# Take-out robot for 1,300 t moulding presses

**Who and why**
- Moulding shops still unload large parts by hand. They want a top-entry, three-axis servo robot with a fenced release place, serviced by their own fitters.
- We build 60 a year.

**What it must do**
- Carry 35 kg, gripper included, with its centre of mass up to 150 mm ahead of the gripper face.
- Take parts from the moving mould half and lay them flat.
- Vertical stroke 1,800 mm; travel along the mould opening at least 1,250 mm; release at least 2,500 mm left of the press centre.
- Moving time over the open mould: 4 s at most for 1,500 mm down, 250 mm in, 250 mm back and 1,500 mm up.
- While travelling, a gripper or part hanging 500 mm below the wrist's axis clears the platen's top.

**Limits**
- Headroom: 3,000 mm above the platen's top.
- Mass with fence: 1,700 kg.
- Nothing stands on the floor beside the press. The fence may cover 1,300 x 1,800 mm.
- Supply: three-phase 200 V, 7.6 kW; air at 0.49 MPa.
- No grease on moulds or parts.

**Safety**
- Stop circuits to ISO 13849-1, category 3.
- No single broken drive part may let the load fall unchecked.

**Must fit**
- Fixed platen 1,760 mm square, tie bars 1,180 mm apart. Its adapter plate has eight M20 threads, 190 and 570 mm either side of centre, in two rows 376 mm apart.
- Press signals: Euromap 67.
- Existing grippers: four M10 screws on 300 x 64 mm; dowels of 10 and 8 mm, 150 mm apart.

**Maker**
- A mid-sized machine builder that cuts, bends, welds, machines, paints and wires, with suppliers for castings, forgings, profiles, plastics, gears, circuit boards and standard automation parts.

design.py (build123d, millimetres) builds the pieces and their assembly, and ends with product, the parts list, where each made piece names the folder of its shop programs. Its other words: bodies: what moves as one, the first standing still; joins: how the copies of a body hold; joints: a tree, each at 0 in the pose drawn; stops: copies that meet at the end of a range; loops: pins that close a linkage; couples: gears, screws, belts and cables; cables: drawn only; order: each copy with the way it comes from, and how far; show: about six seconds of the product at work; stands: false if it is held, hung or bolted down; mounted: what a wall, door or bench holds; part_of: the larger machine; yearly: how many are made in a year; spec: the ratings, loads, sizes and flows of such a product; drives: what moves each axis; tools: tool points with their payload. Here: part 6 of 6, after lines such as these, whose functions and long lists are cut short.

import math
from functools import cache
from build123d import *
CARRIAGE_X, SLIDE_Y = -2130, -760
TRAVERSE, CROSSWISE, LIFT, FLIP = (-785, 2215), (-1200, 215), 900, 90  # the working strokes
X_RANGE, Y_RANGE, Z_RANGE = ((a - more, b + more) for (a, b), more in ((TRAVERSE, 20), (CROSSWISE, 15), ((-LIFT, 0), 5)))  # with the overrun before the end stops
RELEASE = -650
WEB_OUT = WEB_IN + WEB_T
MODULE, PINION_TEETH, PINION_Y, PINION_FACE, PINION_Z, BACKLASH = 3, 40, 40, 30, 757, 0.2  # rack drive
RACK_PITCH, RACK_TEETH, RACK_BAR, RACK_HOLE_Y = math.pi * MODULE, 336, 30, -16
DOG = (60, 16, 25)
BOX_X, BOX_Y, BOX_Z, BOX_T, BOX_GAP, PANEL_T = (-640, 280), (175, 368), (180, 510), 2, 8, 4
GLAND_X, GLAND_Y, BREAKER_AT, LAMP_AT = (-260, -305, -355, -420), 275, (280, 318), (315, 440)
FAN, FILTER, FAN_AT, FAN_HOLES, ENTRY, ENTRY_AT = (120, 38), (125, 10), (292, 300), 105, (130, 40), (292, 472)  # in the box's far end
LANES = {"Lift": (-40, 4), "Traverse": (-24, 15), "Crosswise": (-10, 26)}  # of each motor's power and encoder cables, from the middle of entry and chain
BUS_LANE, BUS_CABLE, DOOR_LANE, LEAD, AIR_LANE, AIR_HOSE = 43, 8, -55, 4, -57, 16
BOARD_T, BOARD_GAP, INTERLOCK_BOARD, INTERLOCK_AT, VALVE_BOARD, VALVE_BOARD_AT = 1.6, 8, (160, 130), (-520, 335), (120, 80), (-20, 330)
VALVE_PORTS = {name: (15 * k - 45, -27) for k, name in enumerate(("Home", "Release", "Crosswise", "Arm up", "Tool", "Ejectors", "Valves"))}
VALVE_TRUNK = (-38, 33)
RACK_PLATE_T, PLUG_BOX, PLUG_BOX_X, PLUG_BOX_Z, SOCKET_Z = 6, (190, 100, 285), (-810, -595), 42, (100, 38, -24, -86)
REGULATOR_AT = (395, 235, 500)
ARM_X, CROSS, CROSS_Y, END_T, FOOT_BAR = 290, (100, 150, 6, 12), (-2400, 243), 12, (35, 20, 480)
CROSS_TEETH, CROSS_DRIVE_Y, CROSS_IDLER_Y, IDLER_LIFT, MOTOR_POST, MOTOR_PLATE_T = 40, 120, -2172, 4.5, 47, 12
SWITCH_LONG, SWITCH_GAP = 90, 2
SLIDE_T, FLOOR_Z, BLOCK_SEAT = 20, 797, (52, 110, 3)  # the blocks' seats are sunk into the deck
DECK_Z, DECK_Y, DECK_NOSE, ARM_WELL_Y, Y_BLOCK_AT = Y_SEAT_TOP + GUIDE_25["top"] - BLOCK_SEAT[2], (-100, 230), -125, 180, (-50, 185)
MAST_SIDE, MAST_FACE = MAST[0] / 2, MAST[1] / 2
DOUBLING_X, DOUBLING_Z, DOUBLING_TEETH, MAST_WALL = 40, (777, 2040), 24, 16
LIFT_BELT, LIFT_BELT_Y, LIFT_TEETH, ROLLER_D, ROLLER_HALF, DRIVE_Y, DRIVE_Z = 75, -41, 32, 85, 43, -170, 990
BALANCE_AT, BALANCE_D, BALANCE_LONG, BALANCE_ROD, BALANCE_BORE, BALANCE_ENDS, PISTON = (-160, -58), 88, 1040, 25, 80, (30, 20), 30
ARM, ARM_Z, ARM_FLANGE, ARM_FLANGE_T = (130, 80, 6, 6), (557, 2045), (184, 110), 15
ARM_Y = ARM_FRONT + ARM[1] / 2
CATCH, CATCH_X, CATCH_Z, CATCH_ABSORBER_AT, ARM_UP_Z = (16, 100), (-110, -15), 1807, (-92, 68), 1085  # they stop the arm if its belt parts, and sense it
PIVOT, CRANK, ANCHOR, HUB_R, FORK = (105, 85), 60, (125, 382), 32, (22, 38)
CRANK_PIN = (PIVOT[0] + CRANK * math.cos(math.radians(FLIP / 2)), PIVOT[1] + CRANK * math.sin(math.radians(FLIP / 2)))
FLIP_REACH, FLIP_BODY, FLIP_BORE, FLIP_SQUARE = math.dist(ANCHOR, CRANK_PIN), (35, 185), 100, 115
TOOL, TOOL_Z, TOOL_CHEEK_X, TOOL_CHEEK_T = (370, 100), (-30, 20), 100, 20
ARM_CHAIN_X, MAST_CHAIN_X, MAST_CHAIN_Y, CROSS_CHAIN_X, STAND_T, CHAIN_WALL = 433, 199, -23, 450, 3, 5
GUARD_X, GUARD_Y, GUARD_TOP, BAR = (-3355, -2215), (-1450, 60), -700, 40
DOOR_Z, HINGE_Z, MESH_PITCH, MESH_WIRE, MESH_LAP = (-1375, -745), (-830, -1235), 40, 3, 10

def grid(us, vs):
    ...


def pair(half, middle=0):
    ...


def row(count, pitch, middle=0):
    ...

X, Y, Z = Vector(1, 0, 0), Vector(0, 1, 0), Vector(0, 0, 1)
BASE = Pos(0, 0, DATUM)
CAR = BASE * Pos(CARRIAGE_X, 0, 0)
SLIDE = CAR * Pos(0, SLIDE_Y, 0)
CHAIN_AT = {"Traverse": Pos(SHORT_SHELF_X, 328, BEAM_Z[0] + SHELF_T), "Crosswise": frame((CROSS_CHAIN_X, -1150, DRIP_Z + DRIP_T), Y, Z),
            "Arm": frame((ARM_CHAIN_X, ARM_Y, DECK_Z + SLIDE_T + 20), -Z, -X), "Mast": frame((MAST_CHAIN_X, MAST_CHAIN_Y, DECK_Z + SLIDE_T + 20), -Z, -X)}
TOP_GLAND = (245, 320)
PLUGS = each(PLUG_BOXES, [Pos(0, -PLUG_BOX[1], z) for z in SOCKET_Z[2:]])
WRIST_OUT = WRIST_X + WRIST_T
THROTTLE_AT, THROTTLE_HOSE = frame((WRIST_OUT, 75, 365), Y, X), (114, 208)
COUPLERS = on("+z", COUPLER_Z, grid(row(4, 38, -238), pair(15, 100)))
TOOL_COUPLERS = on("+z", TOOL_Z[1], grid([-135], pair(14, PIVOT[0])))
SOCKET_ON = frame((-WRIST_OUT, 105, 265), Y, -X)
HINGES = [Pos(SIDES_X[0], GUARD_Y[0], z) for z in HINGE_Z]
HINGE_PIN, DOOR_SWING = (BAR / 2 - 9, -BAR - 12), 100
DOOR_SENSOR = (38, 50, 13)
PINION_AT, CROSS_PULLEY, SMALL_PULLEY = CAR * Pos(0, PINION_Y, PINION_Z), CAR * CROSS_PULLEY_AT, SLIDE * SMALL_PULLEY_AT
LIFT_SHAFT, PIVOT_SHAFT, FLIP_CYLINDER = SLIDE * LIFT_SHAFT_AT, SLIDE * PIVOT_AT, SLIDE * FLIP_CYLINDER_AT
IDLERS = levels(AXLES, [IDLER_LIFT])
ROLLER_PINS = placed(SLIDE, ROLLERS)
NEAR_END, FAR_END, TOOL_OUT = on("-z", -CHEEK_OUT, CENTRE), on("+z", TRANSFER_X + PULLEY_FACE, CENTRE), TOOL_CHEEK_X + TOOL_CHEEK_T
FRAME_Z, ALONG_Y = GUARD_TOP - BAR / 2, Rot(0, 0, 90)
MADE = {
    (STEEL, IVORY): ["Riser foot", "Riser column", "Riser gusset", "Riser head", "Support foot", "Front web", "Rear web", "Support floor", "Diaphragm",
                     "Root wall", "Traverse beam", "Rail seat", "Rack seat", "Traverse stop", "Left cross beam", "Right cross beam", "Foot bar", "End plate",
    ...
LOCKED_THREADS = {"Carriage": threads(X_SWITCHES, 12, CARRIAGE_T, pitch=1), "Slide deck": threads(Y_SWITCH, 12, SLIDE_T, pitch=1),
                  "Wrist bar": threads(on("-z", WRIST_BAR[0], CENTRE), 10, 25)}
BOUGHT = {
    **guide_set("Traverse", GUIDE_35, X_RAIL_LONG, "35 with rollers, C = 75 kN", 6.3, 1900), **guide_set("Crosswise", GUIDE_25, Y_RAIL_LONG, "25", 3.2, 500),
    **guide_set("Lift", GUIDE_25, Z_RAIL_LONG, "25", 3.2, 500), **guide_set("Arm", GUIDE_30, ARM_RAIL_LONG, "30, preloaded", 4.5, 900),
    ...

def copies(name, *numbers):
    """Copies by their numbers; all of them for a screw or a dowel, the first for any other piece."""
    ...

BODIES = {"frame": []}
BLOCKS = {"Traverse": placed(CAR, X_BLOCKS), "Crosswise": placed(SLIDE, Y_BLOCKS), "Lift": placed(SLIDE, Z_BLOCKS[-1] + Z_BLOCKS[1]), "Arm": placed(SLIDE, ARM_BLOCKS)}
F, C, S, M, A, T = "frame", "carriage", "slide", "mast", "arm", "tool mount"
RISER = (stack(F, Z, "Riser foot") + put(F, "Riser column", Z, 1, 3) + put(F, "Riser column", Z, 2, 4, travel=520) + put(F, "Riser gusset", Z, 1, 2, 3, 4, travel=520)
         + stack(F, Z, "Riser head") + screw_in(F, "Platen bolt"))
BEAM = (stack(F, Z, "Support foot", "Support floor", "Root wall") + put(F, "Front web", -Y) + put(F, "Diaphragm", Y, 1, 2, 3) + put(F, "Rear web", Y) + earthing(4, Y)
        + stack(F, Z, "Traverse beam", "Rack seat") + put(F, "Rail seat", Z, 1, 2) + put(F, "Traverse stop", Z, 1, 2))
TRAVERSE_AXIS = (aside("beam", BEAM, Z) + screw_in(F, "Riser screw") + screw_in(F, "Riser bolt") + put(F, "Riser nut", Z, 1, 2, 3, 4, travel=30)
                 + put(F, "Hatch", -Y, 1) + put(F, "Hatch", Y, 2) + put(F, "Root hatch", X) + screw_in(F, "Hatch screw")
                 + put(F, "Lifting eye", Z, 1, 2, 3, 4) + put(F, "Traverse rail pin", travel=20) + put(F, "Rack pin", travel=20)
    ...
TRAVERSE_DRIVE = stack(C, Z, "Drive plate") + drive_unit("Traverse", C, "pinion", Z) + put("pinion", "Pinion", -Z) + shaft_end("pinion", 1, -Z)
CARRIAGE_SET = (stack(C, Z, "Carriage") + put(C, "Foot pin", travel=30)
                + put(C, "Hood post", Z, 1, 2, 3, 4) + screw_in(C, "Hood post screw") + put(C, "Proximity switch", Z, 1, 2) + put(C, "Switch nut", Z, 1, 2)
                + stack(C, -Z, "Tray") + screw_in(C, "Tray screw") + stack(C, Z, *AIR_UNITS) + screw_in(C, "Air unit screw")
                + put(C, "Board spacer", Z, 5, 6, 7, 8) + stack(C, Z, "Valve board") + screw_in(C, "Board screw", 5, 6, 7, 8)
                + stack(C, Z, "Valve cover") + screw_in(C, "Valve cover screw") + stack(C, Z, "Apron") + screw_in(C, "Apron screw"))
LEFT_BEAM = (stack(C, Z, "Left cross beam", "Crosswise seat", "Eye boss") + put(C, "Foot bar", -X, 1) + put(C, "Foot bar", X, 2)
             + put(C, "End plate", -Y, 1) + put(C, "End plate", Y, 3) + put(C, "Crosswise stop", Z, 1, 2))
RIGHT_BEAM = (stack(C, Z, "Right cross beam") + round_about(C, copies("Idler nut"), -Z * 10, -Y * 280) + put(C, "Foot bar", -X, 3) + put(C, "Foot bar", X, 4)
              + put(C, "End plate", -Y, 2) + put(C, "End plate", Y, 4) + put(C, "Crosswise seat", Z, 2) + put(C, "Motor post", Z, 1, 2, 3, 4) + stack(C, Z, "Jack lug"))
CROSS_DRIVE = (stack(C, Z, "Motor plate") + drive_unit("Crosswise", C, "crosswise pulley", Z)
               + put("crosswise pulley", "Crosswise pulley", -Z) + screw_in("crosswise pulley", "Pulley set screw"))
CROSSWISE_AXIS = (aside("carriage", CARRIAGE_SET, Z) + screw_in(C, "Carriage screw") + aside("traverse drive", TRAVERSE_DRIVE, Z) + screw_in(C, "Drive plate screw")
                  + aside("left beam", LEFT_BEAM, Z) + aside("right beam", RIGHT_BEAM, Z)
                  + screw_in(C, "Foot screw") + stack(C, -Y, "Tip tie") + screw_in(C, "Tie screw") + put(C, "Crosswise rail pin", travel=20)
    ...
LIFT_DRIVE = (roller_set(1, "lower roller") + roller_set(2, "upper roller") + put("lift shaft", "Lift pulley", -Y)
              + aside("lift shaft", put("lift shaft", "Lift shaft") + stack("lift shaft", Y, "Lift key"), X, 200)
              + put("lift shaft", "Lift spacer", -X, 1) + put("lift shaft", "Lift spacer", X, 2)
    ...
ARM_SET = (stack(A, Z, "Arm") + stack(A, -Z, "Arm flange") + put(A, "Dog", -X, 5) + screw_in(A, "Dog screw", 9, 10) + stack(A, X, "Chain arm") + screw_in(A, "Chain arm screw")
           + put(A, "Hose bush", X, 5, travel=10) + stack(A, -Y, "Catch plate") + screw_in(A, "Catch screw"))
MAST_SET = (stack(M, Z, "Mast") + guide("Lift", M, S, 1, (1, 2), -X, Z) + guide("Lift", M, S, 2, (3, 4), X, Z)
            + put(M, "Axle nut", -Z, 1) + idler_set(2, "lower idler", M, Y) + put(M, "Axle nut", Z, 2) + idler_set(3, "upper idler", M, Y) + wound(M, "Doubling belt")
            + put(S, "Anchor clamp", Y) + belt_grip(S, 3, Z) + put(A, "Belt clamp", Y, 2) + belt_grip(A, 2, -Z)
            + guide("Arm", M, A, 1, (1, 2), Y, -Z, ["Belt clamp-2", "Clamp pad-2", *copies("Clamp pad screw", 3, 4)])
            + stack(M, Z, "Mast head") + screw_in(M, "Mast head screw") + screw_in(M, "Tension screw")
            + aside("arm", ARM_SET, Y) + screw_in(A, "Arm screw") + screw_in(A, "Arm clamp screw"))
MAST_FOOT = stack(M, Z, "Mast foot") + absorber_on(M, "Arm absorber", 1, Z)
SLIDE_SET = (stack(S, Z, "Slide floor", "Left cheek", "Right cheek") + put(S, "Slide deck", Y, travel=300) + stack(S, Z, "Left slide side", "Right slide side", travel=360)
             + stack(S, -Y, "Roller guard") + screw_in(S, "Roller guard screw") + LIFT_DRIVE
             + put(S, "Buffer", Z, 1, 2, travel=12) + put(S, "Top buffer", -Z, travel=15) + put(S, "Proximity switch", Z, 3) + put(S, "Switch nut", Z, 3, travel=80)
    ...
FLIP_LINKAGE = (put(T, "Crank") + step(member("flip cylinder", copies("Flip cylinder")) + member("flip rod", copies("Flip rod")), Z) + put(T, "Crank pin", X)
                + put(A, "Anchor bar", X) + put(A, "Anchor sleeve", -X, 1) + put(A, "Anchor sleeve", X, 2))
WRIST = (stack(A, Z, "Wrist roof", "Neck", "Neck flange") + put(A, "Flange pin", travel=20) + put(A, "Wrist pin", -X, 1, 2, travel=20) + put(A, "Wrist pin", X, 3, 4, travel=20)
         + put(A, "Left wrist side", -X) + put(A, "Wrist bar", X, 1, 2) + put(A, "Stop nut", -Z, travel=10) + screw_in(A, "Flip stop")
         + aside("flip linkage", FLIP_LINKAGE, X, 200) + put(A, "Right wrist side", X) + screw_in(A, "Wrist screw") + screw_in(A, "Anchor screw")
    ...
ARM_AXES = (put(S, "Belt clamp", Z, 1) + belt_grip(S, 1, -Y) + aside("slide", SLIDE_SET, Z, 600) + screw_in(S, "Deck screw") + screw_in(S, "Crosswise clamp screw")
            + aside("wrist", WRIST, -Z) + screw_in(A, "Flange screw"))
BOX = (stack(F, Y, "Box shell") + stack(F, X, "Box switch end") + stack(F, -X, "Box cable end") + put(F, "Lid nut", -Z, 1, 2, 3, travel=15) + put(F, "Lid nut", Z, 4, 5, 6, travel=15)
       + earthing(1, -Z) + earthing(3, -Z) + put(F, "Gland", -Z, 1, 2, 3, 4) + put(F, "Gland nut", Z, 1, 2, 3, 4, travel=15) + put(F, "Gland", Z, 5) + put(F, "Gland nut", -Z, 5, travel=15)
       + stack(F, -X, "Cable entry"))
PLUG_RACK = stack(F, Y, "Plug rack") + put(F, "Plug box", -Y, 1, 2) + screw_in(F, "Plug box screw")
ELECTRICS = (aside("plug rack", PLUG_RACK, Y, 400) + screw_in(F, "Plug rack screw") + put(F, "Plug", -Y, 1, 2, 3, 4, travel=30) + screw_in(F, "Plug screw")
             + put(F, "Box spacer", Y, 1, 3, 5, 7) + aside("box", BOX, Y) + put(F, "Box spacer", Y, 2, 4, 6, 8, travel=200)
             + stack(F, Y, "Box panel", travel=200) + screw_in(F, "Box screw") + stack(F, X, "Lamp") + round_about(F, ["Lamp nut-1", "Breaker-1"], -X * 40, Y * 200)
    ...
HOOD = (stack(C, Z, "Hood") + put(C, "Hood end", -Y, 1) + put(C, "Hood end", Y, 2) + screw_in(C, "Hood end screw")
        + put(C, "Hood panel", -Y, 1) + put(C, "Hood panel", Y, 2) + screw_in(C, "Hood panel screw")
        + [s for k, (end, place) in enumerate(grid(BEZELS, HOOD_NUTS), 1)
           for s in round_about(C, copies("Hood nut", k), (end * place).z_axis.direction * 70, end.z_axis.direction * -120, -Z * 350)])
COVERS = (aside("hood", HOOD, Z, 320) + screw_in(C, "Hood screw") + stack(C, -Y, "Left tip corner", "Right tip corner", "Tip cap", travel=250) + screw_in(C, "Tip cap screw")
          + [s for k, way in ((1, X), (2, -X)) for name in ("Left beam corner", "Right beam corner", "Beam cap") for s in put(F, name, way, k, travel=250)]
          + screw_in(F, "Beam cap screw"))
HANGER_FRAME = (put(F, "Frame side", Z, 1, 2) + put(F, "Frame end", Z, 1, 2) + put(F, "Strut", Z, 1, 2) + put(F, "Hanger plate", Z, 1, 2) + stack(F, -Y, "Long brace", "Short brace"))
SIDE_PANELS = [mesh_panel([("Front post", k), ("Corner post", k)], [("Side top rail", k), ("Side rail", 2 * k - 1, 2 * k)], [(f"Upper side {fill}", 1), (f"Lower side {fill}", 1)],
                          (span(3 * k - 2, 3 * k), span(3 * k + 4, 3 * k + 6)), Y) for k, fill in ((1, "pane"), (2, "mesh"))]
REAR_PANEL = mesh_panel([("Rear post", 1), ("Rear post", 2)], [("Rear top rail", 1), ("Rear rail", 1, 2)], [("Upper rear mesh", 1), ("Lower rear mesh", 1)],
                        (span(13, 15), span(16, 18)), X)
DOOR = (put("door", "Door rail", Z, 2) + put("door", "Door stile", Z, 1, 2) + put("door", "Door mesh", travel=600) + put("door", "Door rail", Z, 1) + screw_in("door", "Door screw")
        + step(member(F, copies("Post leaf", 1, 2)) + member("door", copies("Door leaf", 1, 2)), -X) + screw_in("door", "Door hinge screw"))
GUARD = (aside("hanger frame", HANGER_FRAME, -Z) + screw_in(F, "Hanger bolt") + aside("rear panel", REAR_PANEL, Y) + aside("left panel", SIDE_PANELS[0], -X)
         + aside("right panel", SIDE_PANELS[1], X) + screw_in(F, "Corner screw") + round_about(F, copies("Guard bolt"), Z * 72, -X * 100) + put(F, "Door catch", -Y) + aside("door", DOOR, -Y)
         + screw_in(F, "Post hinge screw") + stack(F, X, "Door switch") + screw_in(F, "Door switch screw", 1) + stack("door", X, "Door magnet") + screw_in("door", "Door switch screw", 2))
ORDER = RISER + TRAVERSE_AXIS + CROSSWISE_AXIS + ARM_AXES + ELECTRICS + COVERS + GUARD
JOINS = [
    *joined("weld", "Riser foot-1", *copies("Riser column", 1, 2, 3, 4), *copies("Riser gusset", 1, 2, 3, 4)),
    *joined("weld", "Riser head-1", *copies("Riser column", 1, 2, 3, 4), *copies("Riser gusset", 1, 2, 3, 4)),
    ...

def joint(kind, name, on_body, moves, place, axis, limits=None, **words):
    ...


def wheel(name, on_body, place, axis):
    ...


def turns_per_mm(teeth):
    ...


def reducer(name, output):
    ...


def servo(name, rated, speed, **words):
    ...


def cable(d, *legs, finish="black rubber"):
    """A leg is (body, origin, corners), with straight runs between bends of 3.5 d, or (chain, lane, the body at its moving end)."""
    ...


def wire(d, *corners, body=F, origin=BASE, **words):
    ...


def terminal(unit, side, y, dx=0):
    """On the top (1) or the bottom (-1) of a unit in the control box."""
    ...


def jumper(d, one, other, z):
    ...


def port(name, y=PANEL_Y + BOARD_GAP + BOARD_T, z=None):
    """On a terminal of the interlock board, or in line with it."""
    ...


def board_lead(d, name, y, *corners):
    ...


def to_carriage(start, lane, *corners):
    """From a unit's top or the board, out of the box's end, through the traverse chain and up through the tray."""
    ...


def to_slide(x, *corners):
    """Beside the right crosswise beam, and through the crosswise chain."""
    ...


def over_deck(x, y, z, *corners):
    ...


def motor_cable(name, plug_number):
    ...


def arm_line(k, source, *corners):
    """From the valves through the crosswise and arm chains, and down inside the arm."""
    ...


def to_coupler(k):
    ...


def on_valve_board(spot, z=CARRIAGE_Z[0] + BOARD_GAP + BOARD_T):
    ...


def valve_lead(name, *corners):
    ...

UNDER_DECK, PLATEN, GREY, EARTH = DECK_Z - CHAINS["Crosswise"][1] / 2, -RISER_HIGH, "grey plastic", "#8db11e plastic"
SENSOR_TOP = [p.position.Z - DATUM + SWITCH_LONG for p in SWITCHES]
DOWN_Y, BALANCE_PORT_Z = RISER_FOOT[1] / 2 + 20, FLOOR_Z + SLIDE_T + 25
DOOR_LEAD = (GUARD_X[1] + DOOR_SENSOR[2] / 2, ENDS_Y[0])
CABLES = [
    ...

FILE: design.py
    jumper(10, terminal("Second contactor", -1, 215), terminal("Lift amplifier", -1, 215, 25), 232),
    jumper(10, terminal("Lift amplifier", -1, 215), terminal("Traverse amplifier", -1, 215, 20), 232),
    jumper(8, terminal("Traverse amplifier", -1, 215, -20), terminal("Crosswise amplifier", -1, 215), 238),
    jumper(6, terminal("Lift amplifier", 1, 205, -20), terminal("Brake resistor", 1, 205, 40), 485),
    jumper(5, terminal("Power supply", 1, 225), terminal("Motion controller", 1, 225), 495),
    *[jumper(5, terminal(one, -1, 290, -15), terminal(other, -1, 290, 15), 250) for one, other in
      (("Lift amplifier", "Traverse amplifier"), ("Traverse amplifier", "Crosswise amplifier"), ("Crosswise amplifier", "Motion controller"))],
    *[board_lead(5, unit, y, port(unit, y, z), (*terminal(unit, -1, y, dx)[:2], z), terminal(unit, -1, y, dx)) for unit, y, z, dx in
      (("Power supply", 252, 200, 0), ("Contactor", 240, 207, 0), ("Lift amplifier", 232, 214, -25), ("Motion controller", 225, 250, 0))],
    board_lead(4, "Lamp", 350, port("Lamp", 350, LAMP_AT[1]), (180, 350, LAMP_AT[1]), (215, *LAMP_AT), (BOX_X[1] - 35, *LAMP_AT)),
    board_lead(5, "Safety relay", 270, port("Safety relay", 270, 455), (*terminal("Safety relay", 1, 270)[:2], 455), terminal("Safety relay", 1, 270)),
    board_lead(3, "Fan", 240, port("Fan", 240, 410), (BOX_X[0] + 20, 240, 410), (BOX_X[0] + 20, 240, FAN_AT[1] + FAN[0] / 2)),
    board_lead(LEAD, "Door", ENTRY_AT[0] + DOOR_LANE, port("Door", ENTRY_AT[0] + DOOR_LANE, ENTRY_AT[1]), (-720, ENTRY_AT[0] + DOOR_LANE, ENTRY_AT[1]),
               (-800, WEB_OUT + 3, 450), (DOOR_LEAD[0], WEB_OUT + 3, 450), (DOOR_LEAD[0], GUARD_Y[1] - 20, 400), (DOOR_LEAD[0], GUARD_Y[1] - 20, FRAME_Z),
               (*DOOR_LEAD, FRAME_Z), (*DOOR_LEAD, HINGE_Z[0] + DOOR_SENSOR[1] / 2)),
    wire(6, (420, 262, REGULATOR_AT[2] + 26), (420, 262, 575), (*TOP_GLAND, 575), (*TOP_GLAND, 487), (-100, TOP_GLAND[1], 487),
         (*terminal("Motion controller", 1, 238, 15)[:2], 487), terminal("Motion controller", 1, 238, 15)),
    *[board_lead(10, name, 310, (x, 310, INTERLOCK_AT[1] - 85), (x, GLAND_Y, 215), (x, GLAND_Y, z), (box_x + 14, GLAND_Y, z), (box_x + 14, WEB_OUT - 40, z))
      for name, x, box_x, z in (("Press", GLAND_X[3], PLUG_BOX_X[0], PLUG_BOX_Z + 45), ("Pendant", GLAND_X[2], PLUG_BOX_X[1], PLUG_BOX_Z - 45))],
    wire(8, terminal("Motion controller", -1, GLAND_Y, 25), (GLAND_X[1], GLAND_Y, 240), (GLAND_X[1], GLAND_Y, 70), (GLAND_X[1], DOWN_Y, -60), (GLAND_X[1], DOWN_Y, PLATEN), finish=GREY),
    *[wire(28, (x - 9, WEB_OUT - 20, z), (x - 9, y, z), (end - 40, y, -330), (end, DOWN_Y + 20, PLATEN), finish=GREY)
      for (x, (y, z)), end in zip(grid(PLUG_BOX_X, [(290, PLUG_BOX_Z - 45), (325, PLUG_BOX_Z + 45)]), row(4, 34, -540))],
    *[wire(16, (x + 25, y - 122, z), (x + 25, y - 200, z), (x + 160, y - 230, z - 170), (-660 + 30 * k, y - 200, PLATEN)) for k, (x, y, z) in enumerate(p.position for p in PLUGS)],
    *[motor_cable(name, plug_number) for plug_number in (0, 1) for name in LANES],
    cable(BUS_CABLE, *to_carriage([port("Carriage"), port("Carriage", ENTRY_AT[0] + BUS_LANE), port("Carriage", ENTRY_AT[0] + BUS_LANE, ENTRY_AT[1])], BUS_LANE,
                                  on_valve_board(VALVE_TRUNK, 880), on_valve_board(VALVE_TRUNK))),
    wire(AIR_HOSE, (475, REGULATOR_AT[1], REGULATOR_AT[2] - 45), (475, REGULATOR_AT[1], 390), (330, 350, 170), (200, 360, 110), (-225, DOWN_Y, 110), (-225, DOWN_Y, PLATEN),
         finish="#24384a rubber"),
    cable(AIR_HOSE, *to_carriage([(340, *REGULATOR_AT[1:]), (315, *REGULATOR_AT[1:]), (243, REGULATOR_AT[1], 572), (100, 271, 572)], AIR_LANE, (355, 271, 905), (355, 350, 905))),
    wire(8, (330, 390, 850), (300, 400, 850), (230, 400, 822), (190, 380, 822), body=C, origin=CAR),
    wire(6, (355, 350, 840), (355, 325, 840), (295, 325, 840), body=C, origin=CAR),
    wire(6, *valve_lead("Valves", (25, 350, 880), (63, 350, 880)), body=C, origin=CAR),
    wire(5, *valve_lead("Ejectors", (255, 300, 925), (255, 300, 883)), body=C, origin=CAR),
    *[wire(4, *valve_lead(name, (x, 240, 885), (x, -70, 885), (x, -70, SENSOR_TOP[0])), body=C, origin=CAR) for name, x in zip(("Release", "Home"), pair(120))],
    cable(LEAD, *to_slide(454.5, *valve_lead("Crosswise", (454.5, 296, 930))), over_deck(454.5, 200, 1130, (33 - ARM_X, 70, 1130), (33 - ARM_X, 70, SENSOR_TOP[2]))),
    cable(LEAD, *to_slide(459, *valve_lead("Arm up", (459, 302, 936))),
          over_deck(459, 206, ARM_UP_Z, (-215, ARM_Y, ARM_UP_Z), (-ARM[0] / 2 - DOG[2] - SWITCH_GAP - SWITCH_LONG, ARM_Y, ARM_UP_Z))),
    cable(AIR_HOSE, *to_slide(495, (380, 375, 900), (495, 375, 900)),
          over_deck(495, 256, 1150, (BALANCE_AT[0], 55, 1150), (BALANCE_AT[0], 55, BALANCE_PORT_Z), (BALANCE_AT[0], BALANCE_AT[1] + 38, BALANCE_PORT_Z))),
    cable(4, (S, SLIDE, [(MAST_CHAIN_X - 12, MAST_CHAIN_Y, z) for z in (DECK_Z + SLIDE_T, CHAIN_AT["Mast"].position.Z)]), ("Mast", 0, M),
          (M, SLIDE, [(MAST_SIDE + 12, MAST_CHAIN_Y, 1420), (MAST_SIDE, MAST_CHAIN_Y, 1395)]), finish=EARTH),  # earths the mast
    arm_line(0, (72.5, 330, 913), (42, 105, 600), (42, 105, 395), (42, 75, 365), (WRIST_OUT - 20, 75, 365)),
    wire(6, (WRIST_OUT + 18, 75, 345), (WRIST_OUT + 18, 75, 290), (WRIST_OUT + 28, *THROTTLE_HOSE), (FLIP_SQUARE / 2 + 8, *THROTTLE_HOSE), body=A, origin=SLIDE),
    arm_line(1, (72.5, 345, 913), (-42, 105, 600), (-42, 105, 395), (-62, 103, 368), (-62, 103, 342)),
    *[arm_line(2 + k, source, *to_coupler(k)) for k, source in enumerate(((114.5, 330, 913), (156.5, 345, 913), (245, 320, 883), (265, 340, 883)))],
    arm_line(6, on_valve_board(VALVE_PORTS["Tool"]), (20, 136, 600), (20, 136, 445), (-125, 136, 445), (-125, 142, 400), (-125, 142, 345), (-120, 110, 295)),
    wire(LEAD, (-FLIP_SQUARE / 2, 150, 265), (-74, 150, 265), (-74, 105, 265), tuple(SOCKET_ON.position), body=A, origin=SLIDE),
    *[{"d": 9, "finish": "black rubber", "through": [[A, tuple((SLIDE * COUPLERS[k] * Pos(0, 0, -22)).position), (0, 0, -1)],
                                                    [A, tuple((SLIDE * Pos(-240, COUPLERS[k].position.Y, 200)).position), (0, 0, -1)],
                                                    [T, tuple((SLIDE * place * Pos(0, 0, 40)).position), (0, 0, -1)]]} for k, place in zip((4, 7), TOOL_COUPLERS)],
    *[wire(LEAD, *[(side * x, PIVOT[0], z) for x, z in ((TOOL[0] / 2 + 18, 13), (TOOL[0] / 2 + 18, 106), (TOOL_OUT, 106))], body=T, origin=SLIDE) for side in (-1, 1)],
]

product = {
    "name": "Three-axis servo take-out robot, 1,800 mm vertical stroke",
    "yearly": 60,
    "pieces": {**{name: {"folder": name.lower().replace(" ", "_"), "material": material, "finish": finish, "threads": LOCKED_THREADS.get(name, [])}
                  for (material, finish), names in MADE.items() for name in names}, **BOUGHT},
    "bodies": BODIES,
    "joins": JOINS,
    "joints": [
        joint("slide", "traverse", F, C, BLOCKS["Traverse"][0], X, X_RANGE),
        wheel("pinion", C, PINION_AT, Z), wheel("traverse rotor", C, PINION_AT, Z),
        joint("slide", "crosswise", C, S, BLOCKS["Crosswise"][0], Y, Y_RANGE),
        wheel("crosswise pulley", C, CROSS_PULLEY, Z), wheel("crosswise rotor", C, CROSS_PULLEY, Z), wheel("tip idler", C, IDLERS[0], Z),
        joint("slide", "lift", S, M, BLOCKS["Lift"][0], Z, Z_RANGE, after={"traverse": RELEASE}),
        wheel("lower roller", S, ROLLER_PINS[0], X), wheel("upper roller", S, ROLLER_PINS[1], X), wheel("lift shaft", S, LIFT_SHAFT, X),
        wheel("small pulley", S, SMALL_PULLEY, X), wheel("lift rotor", S, SMALL_PULLEY, X),
        joint("slide", "telescope", M, A, BLOCKS["Arm"][0], Z, Z_RANGE),
        wheel("lower idler", M, IDLERS[1], Y), wheel("upper idler", M, IDLERS[2], Y),
        joint("hinge", "flip", A, T, PIVOT_SHAFT, X, (-FLIP, 0)),
        joint("hinge", "flip cylinder", A, "flip cylinder", FLIP_CYLINDER, X),
        joint("slide", "flip rod", "flip cylinder", "flip rod", FLIP_CYLINDER, FLIP_CYLINDER.z_axis.direction, (0, 85)),
        joint("hinge", "door", F, "door", BASE * HINGES[0] * Pos(HINGE_PIN), Z, (-DOOR_SWING, 0), holds_by="hand"),
    ],
    "loops": [{"between": ["flip rod", T], "at": tuple((SLIDE * Pos(0, *CRANK_PIN)).position), "axis": tuple(X)}],
    "stops": [
        {"joint": "traverse", "at": X_RANGE[0], "between": ["Carriage-1", "Big absorber-1"]},
        {"joint": "traverse", "at": X_RANGE[1], "between": ["Carriage-1", "Big absorber-2"]},
        {"joint": "crosswise", "at": Y_RANGE[0], "between": ["Slide deck-1", "Absorber-1"]},
        {"joint": "crosswise", "at": Y_RANGE[1], "between": ["Slide deck-1", "Absorber-2"]},
        {"joint": "lift", "at": Z_RANGE[0], "between": ["Mast head-1", "Buffer-1"]},
        {"joint": "lift", "at": Z_RANGE[1], "between": ["Mast foot-1", "Top buffer-1"]},
        {"joint": "telescope", "at": Z_RANGE[0], "between": ["Catch plate-1", "Arm absorber-1"]},
        {"joint": "flip", "at": 0, "between": ["Flip rod-1", "Flip cylinder-1"]},
        {"joint": "flip", "at": -FLIP, "between": ["Crank-1", "Flip stop-1"]},
        {"joint": "door", "at": -DOOR_SWING, "between": ["Door leaf-1", "Post leaf-1"]},
        {"joint": "door", "at": 0, "between": ["Door stile-2", "Door catch-1"]},
    ],
    "couples": [
        {"follows": "pinion", "drive": "traverse", "ratio": -360 / (PINION_TEETH * RACK_PITCH), "between": ["Pinion-1", "Rack-1"]},
        reducer("Traverse", "pinion"),
        {"follows": "crosswise pulley", "drive": "crosswise", "ratio": -turns_per_mm(CROSS_TEETH), "between": ["Crosswise pulley-1", "Belt clamp-1"], "belt": "Crosswise belt-1"},
        {"follows": "tip idler", "drive": "crosswise pulley", "between": ["Idler-1", "Crosswise pulley-1"], "belt": "Crosswise belt-1"},
        reducer("Crosswise", "crosswise pulley"),
        # The lift pulley's teeth pull the belt, and the mast with its clamps; the rollers only run along on the belt's back
        {"follows": "lift shaft", "drive": "lift", "ratio": -turns_per_mm(LIFT_TEETH), "between": ["Lift pulley-1", "Lift clamp-2"], "belt": "Lift belt bight-1"},
        {"follows": "lower roller", "drive": "lift", "between": ["Roller-1", "Lift belt-1"], "friction": True},
        {"follows": "upper roller", "drive": "lift", "between": ["Roller-2", "Lift belt-1"], "friction": True},
        {"follows": "small pulley", "drive": "lift shaft", "between": ["Small pulley-1", "Large pulley-1"], "belt": "Transfer belt-1"},
        reducer("Lift", "small pulley"),
        {"follows": "telescope", "drive": "lift", "ratio": 1, "between": ["Belt clamp-2", "Anchor clamp-1"], "belt": "Doubling belt-1"},
        {"follows": "upper idler", "drive": "telescope", "ratio": turns_per_mm(DOUBLING_TEETH), "between": ["Mast idler-2", "Belt clamp-2"], "belt": "Doubling belt-1"},
        {"follows": "lower idler", "drive": "upper idler", "between": ["Mast idler-1", "Mast idler-2"], "belt": "Doubling belt-1"},
    ],
    "drives": [
        servo("Traverse", 1000, 1885),  # 6.4 N m x 10 on a pinion of 120
        servo("Crosswise", 590, 1600),  # 3.2 N m x 10 on a pulley of 102
        servo("Lift", 2180, 1280, brake=True),  # 9.5 N m x 5 x 2 on a pulley of 81.5; the tool runs twice as far and as fast
        {"joint": "flip", "by": ["Flip cylinder-1", "Flip rod-1"], "rated": 150, "peak": 150, "speed": 90},  # 0.49 MPa on 100 bore; least lever 39.5
    ],
    "tools": [{"on": "Tool plate-1", "at": tuple((SLIDE * Pos(0, PIVOT[0], TOOL_Z[0])).position), "payload_kg": 35}],
    "cables": CABLES,
    "order": ORDER,
    "show": [
        {"move": {"traverse": -CARRIAGE_X, "crosswise": -600, "flip": -FLIP}, "seconds": 1.7}, {"move": {"lift": -750}, "seconds": 0.9},
        {"move": {"crosswise": -850}, "seconds": 0.3}, {"move": {"crosswise": -600}, "seconds": 0.3}, {"move": {"lift": 0}, "seconds": 0.9},
        {"move": {"traverse": RELEASE, "crosswise": -100, "flip": 0}, "seconds": 2.2}, {"move": {"lift": -650}, "seconds": 0.8}, {"move": {"lift": 0}, "seconds": 0.8},
    ],
    "stands": False, "mounted": ["Riser foot-1", *copies("Platen bolt")], "part_of": "injection moulding press",
    "spec": {"grams": 1340000, "volts": 200, "watts": 7600,  # the mass is an estimate: 1,250 kg and 90 kg of guard
             # All other air runs in hoses and bought units
             "flows": [{"of": "air", "bar": 4.9, "bore": 3, "in": tuple((SLIDE * p * Pos(0, 0, 32)).position),
                        "out": tuple((SLIDE * p * Pos(0, 0, TOOL_Z[0] - TOOL_Z[1] + 12)).position)} for p in TOOL_COUPLERS]},
}
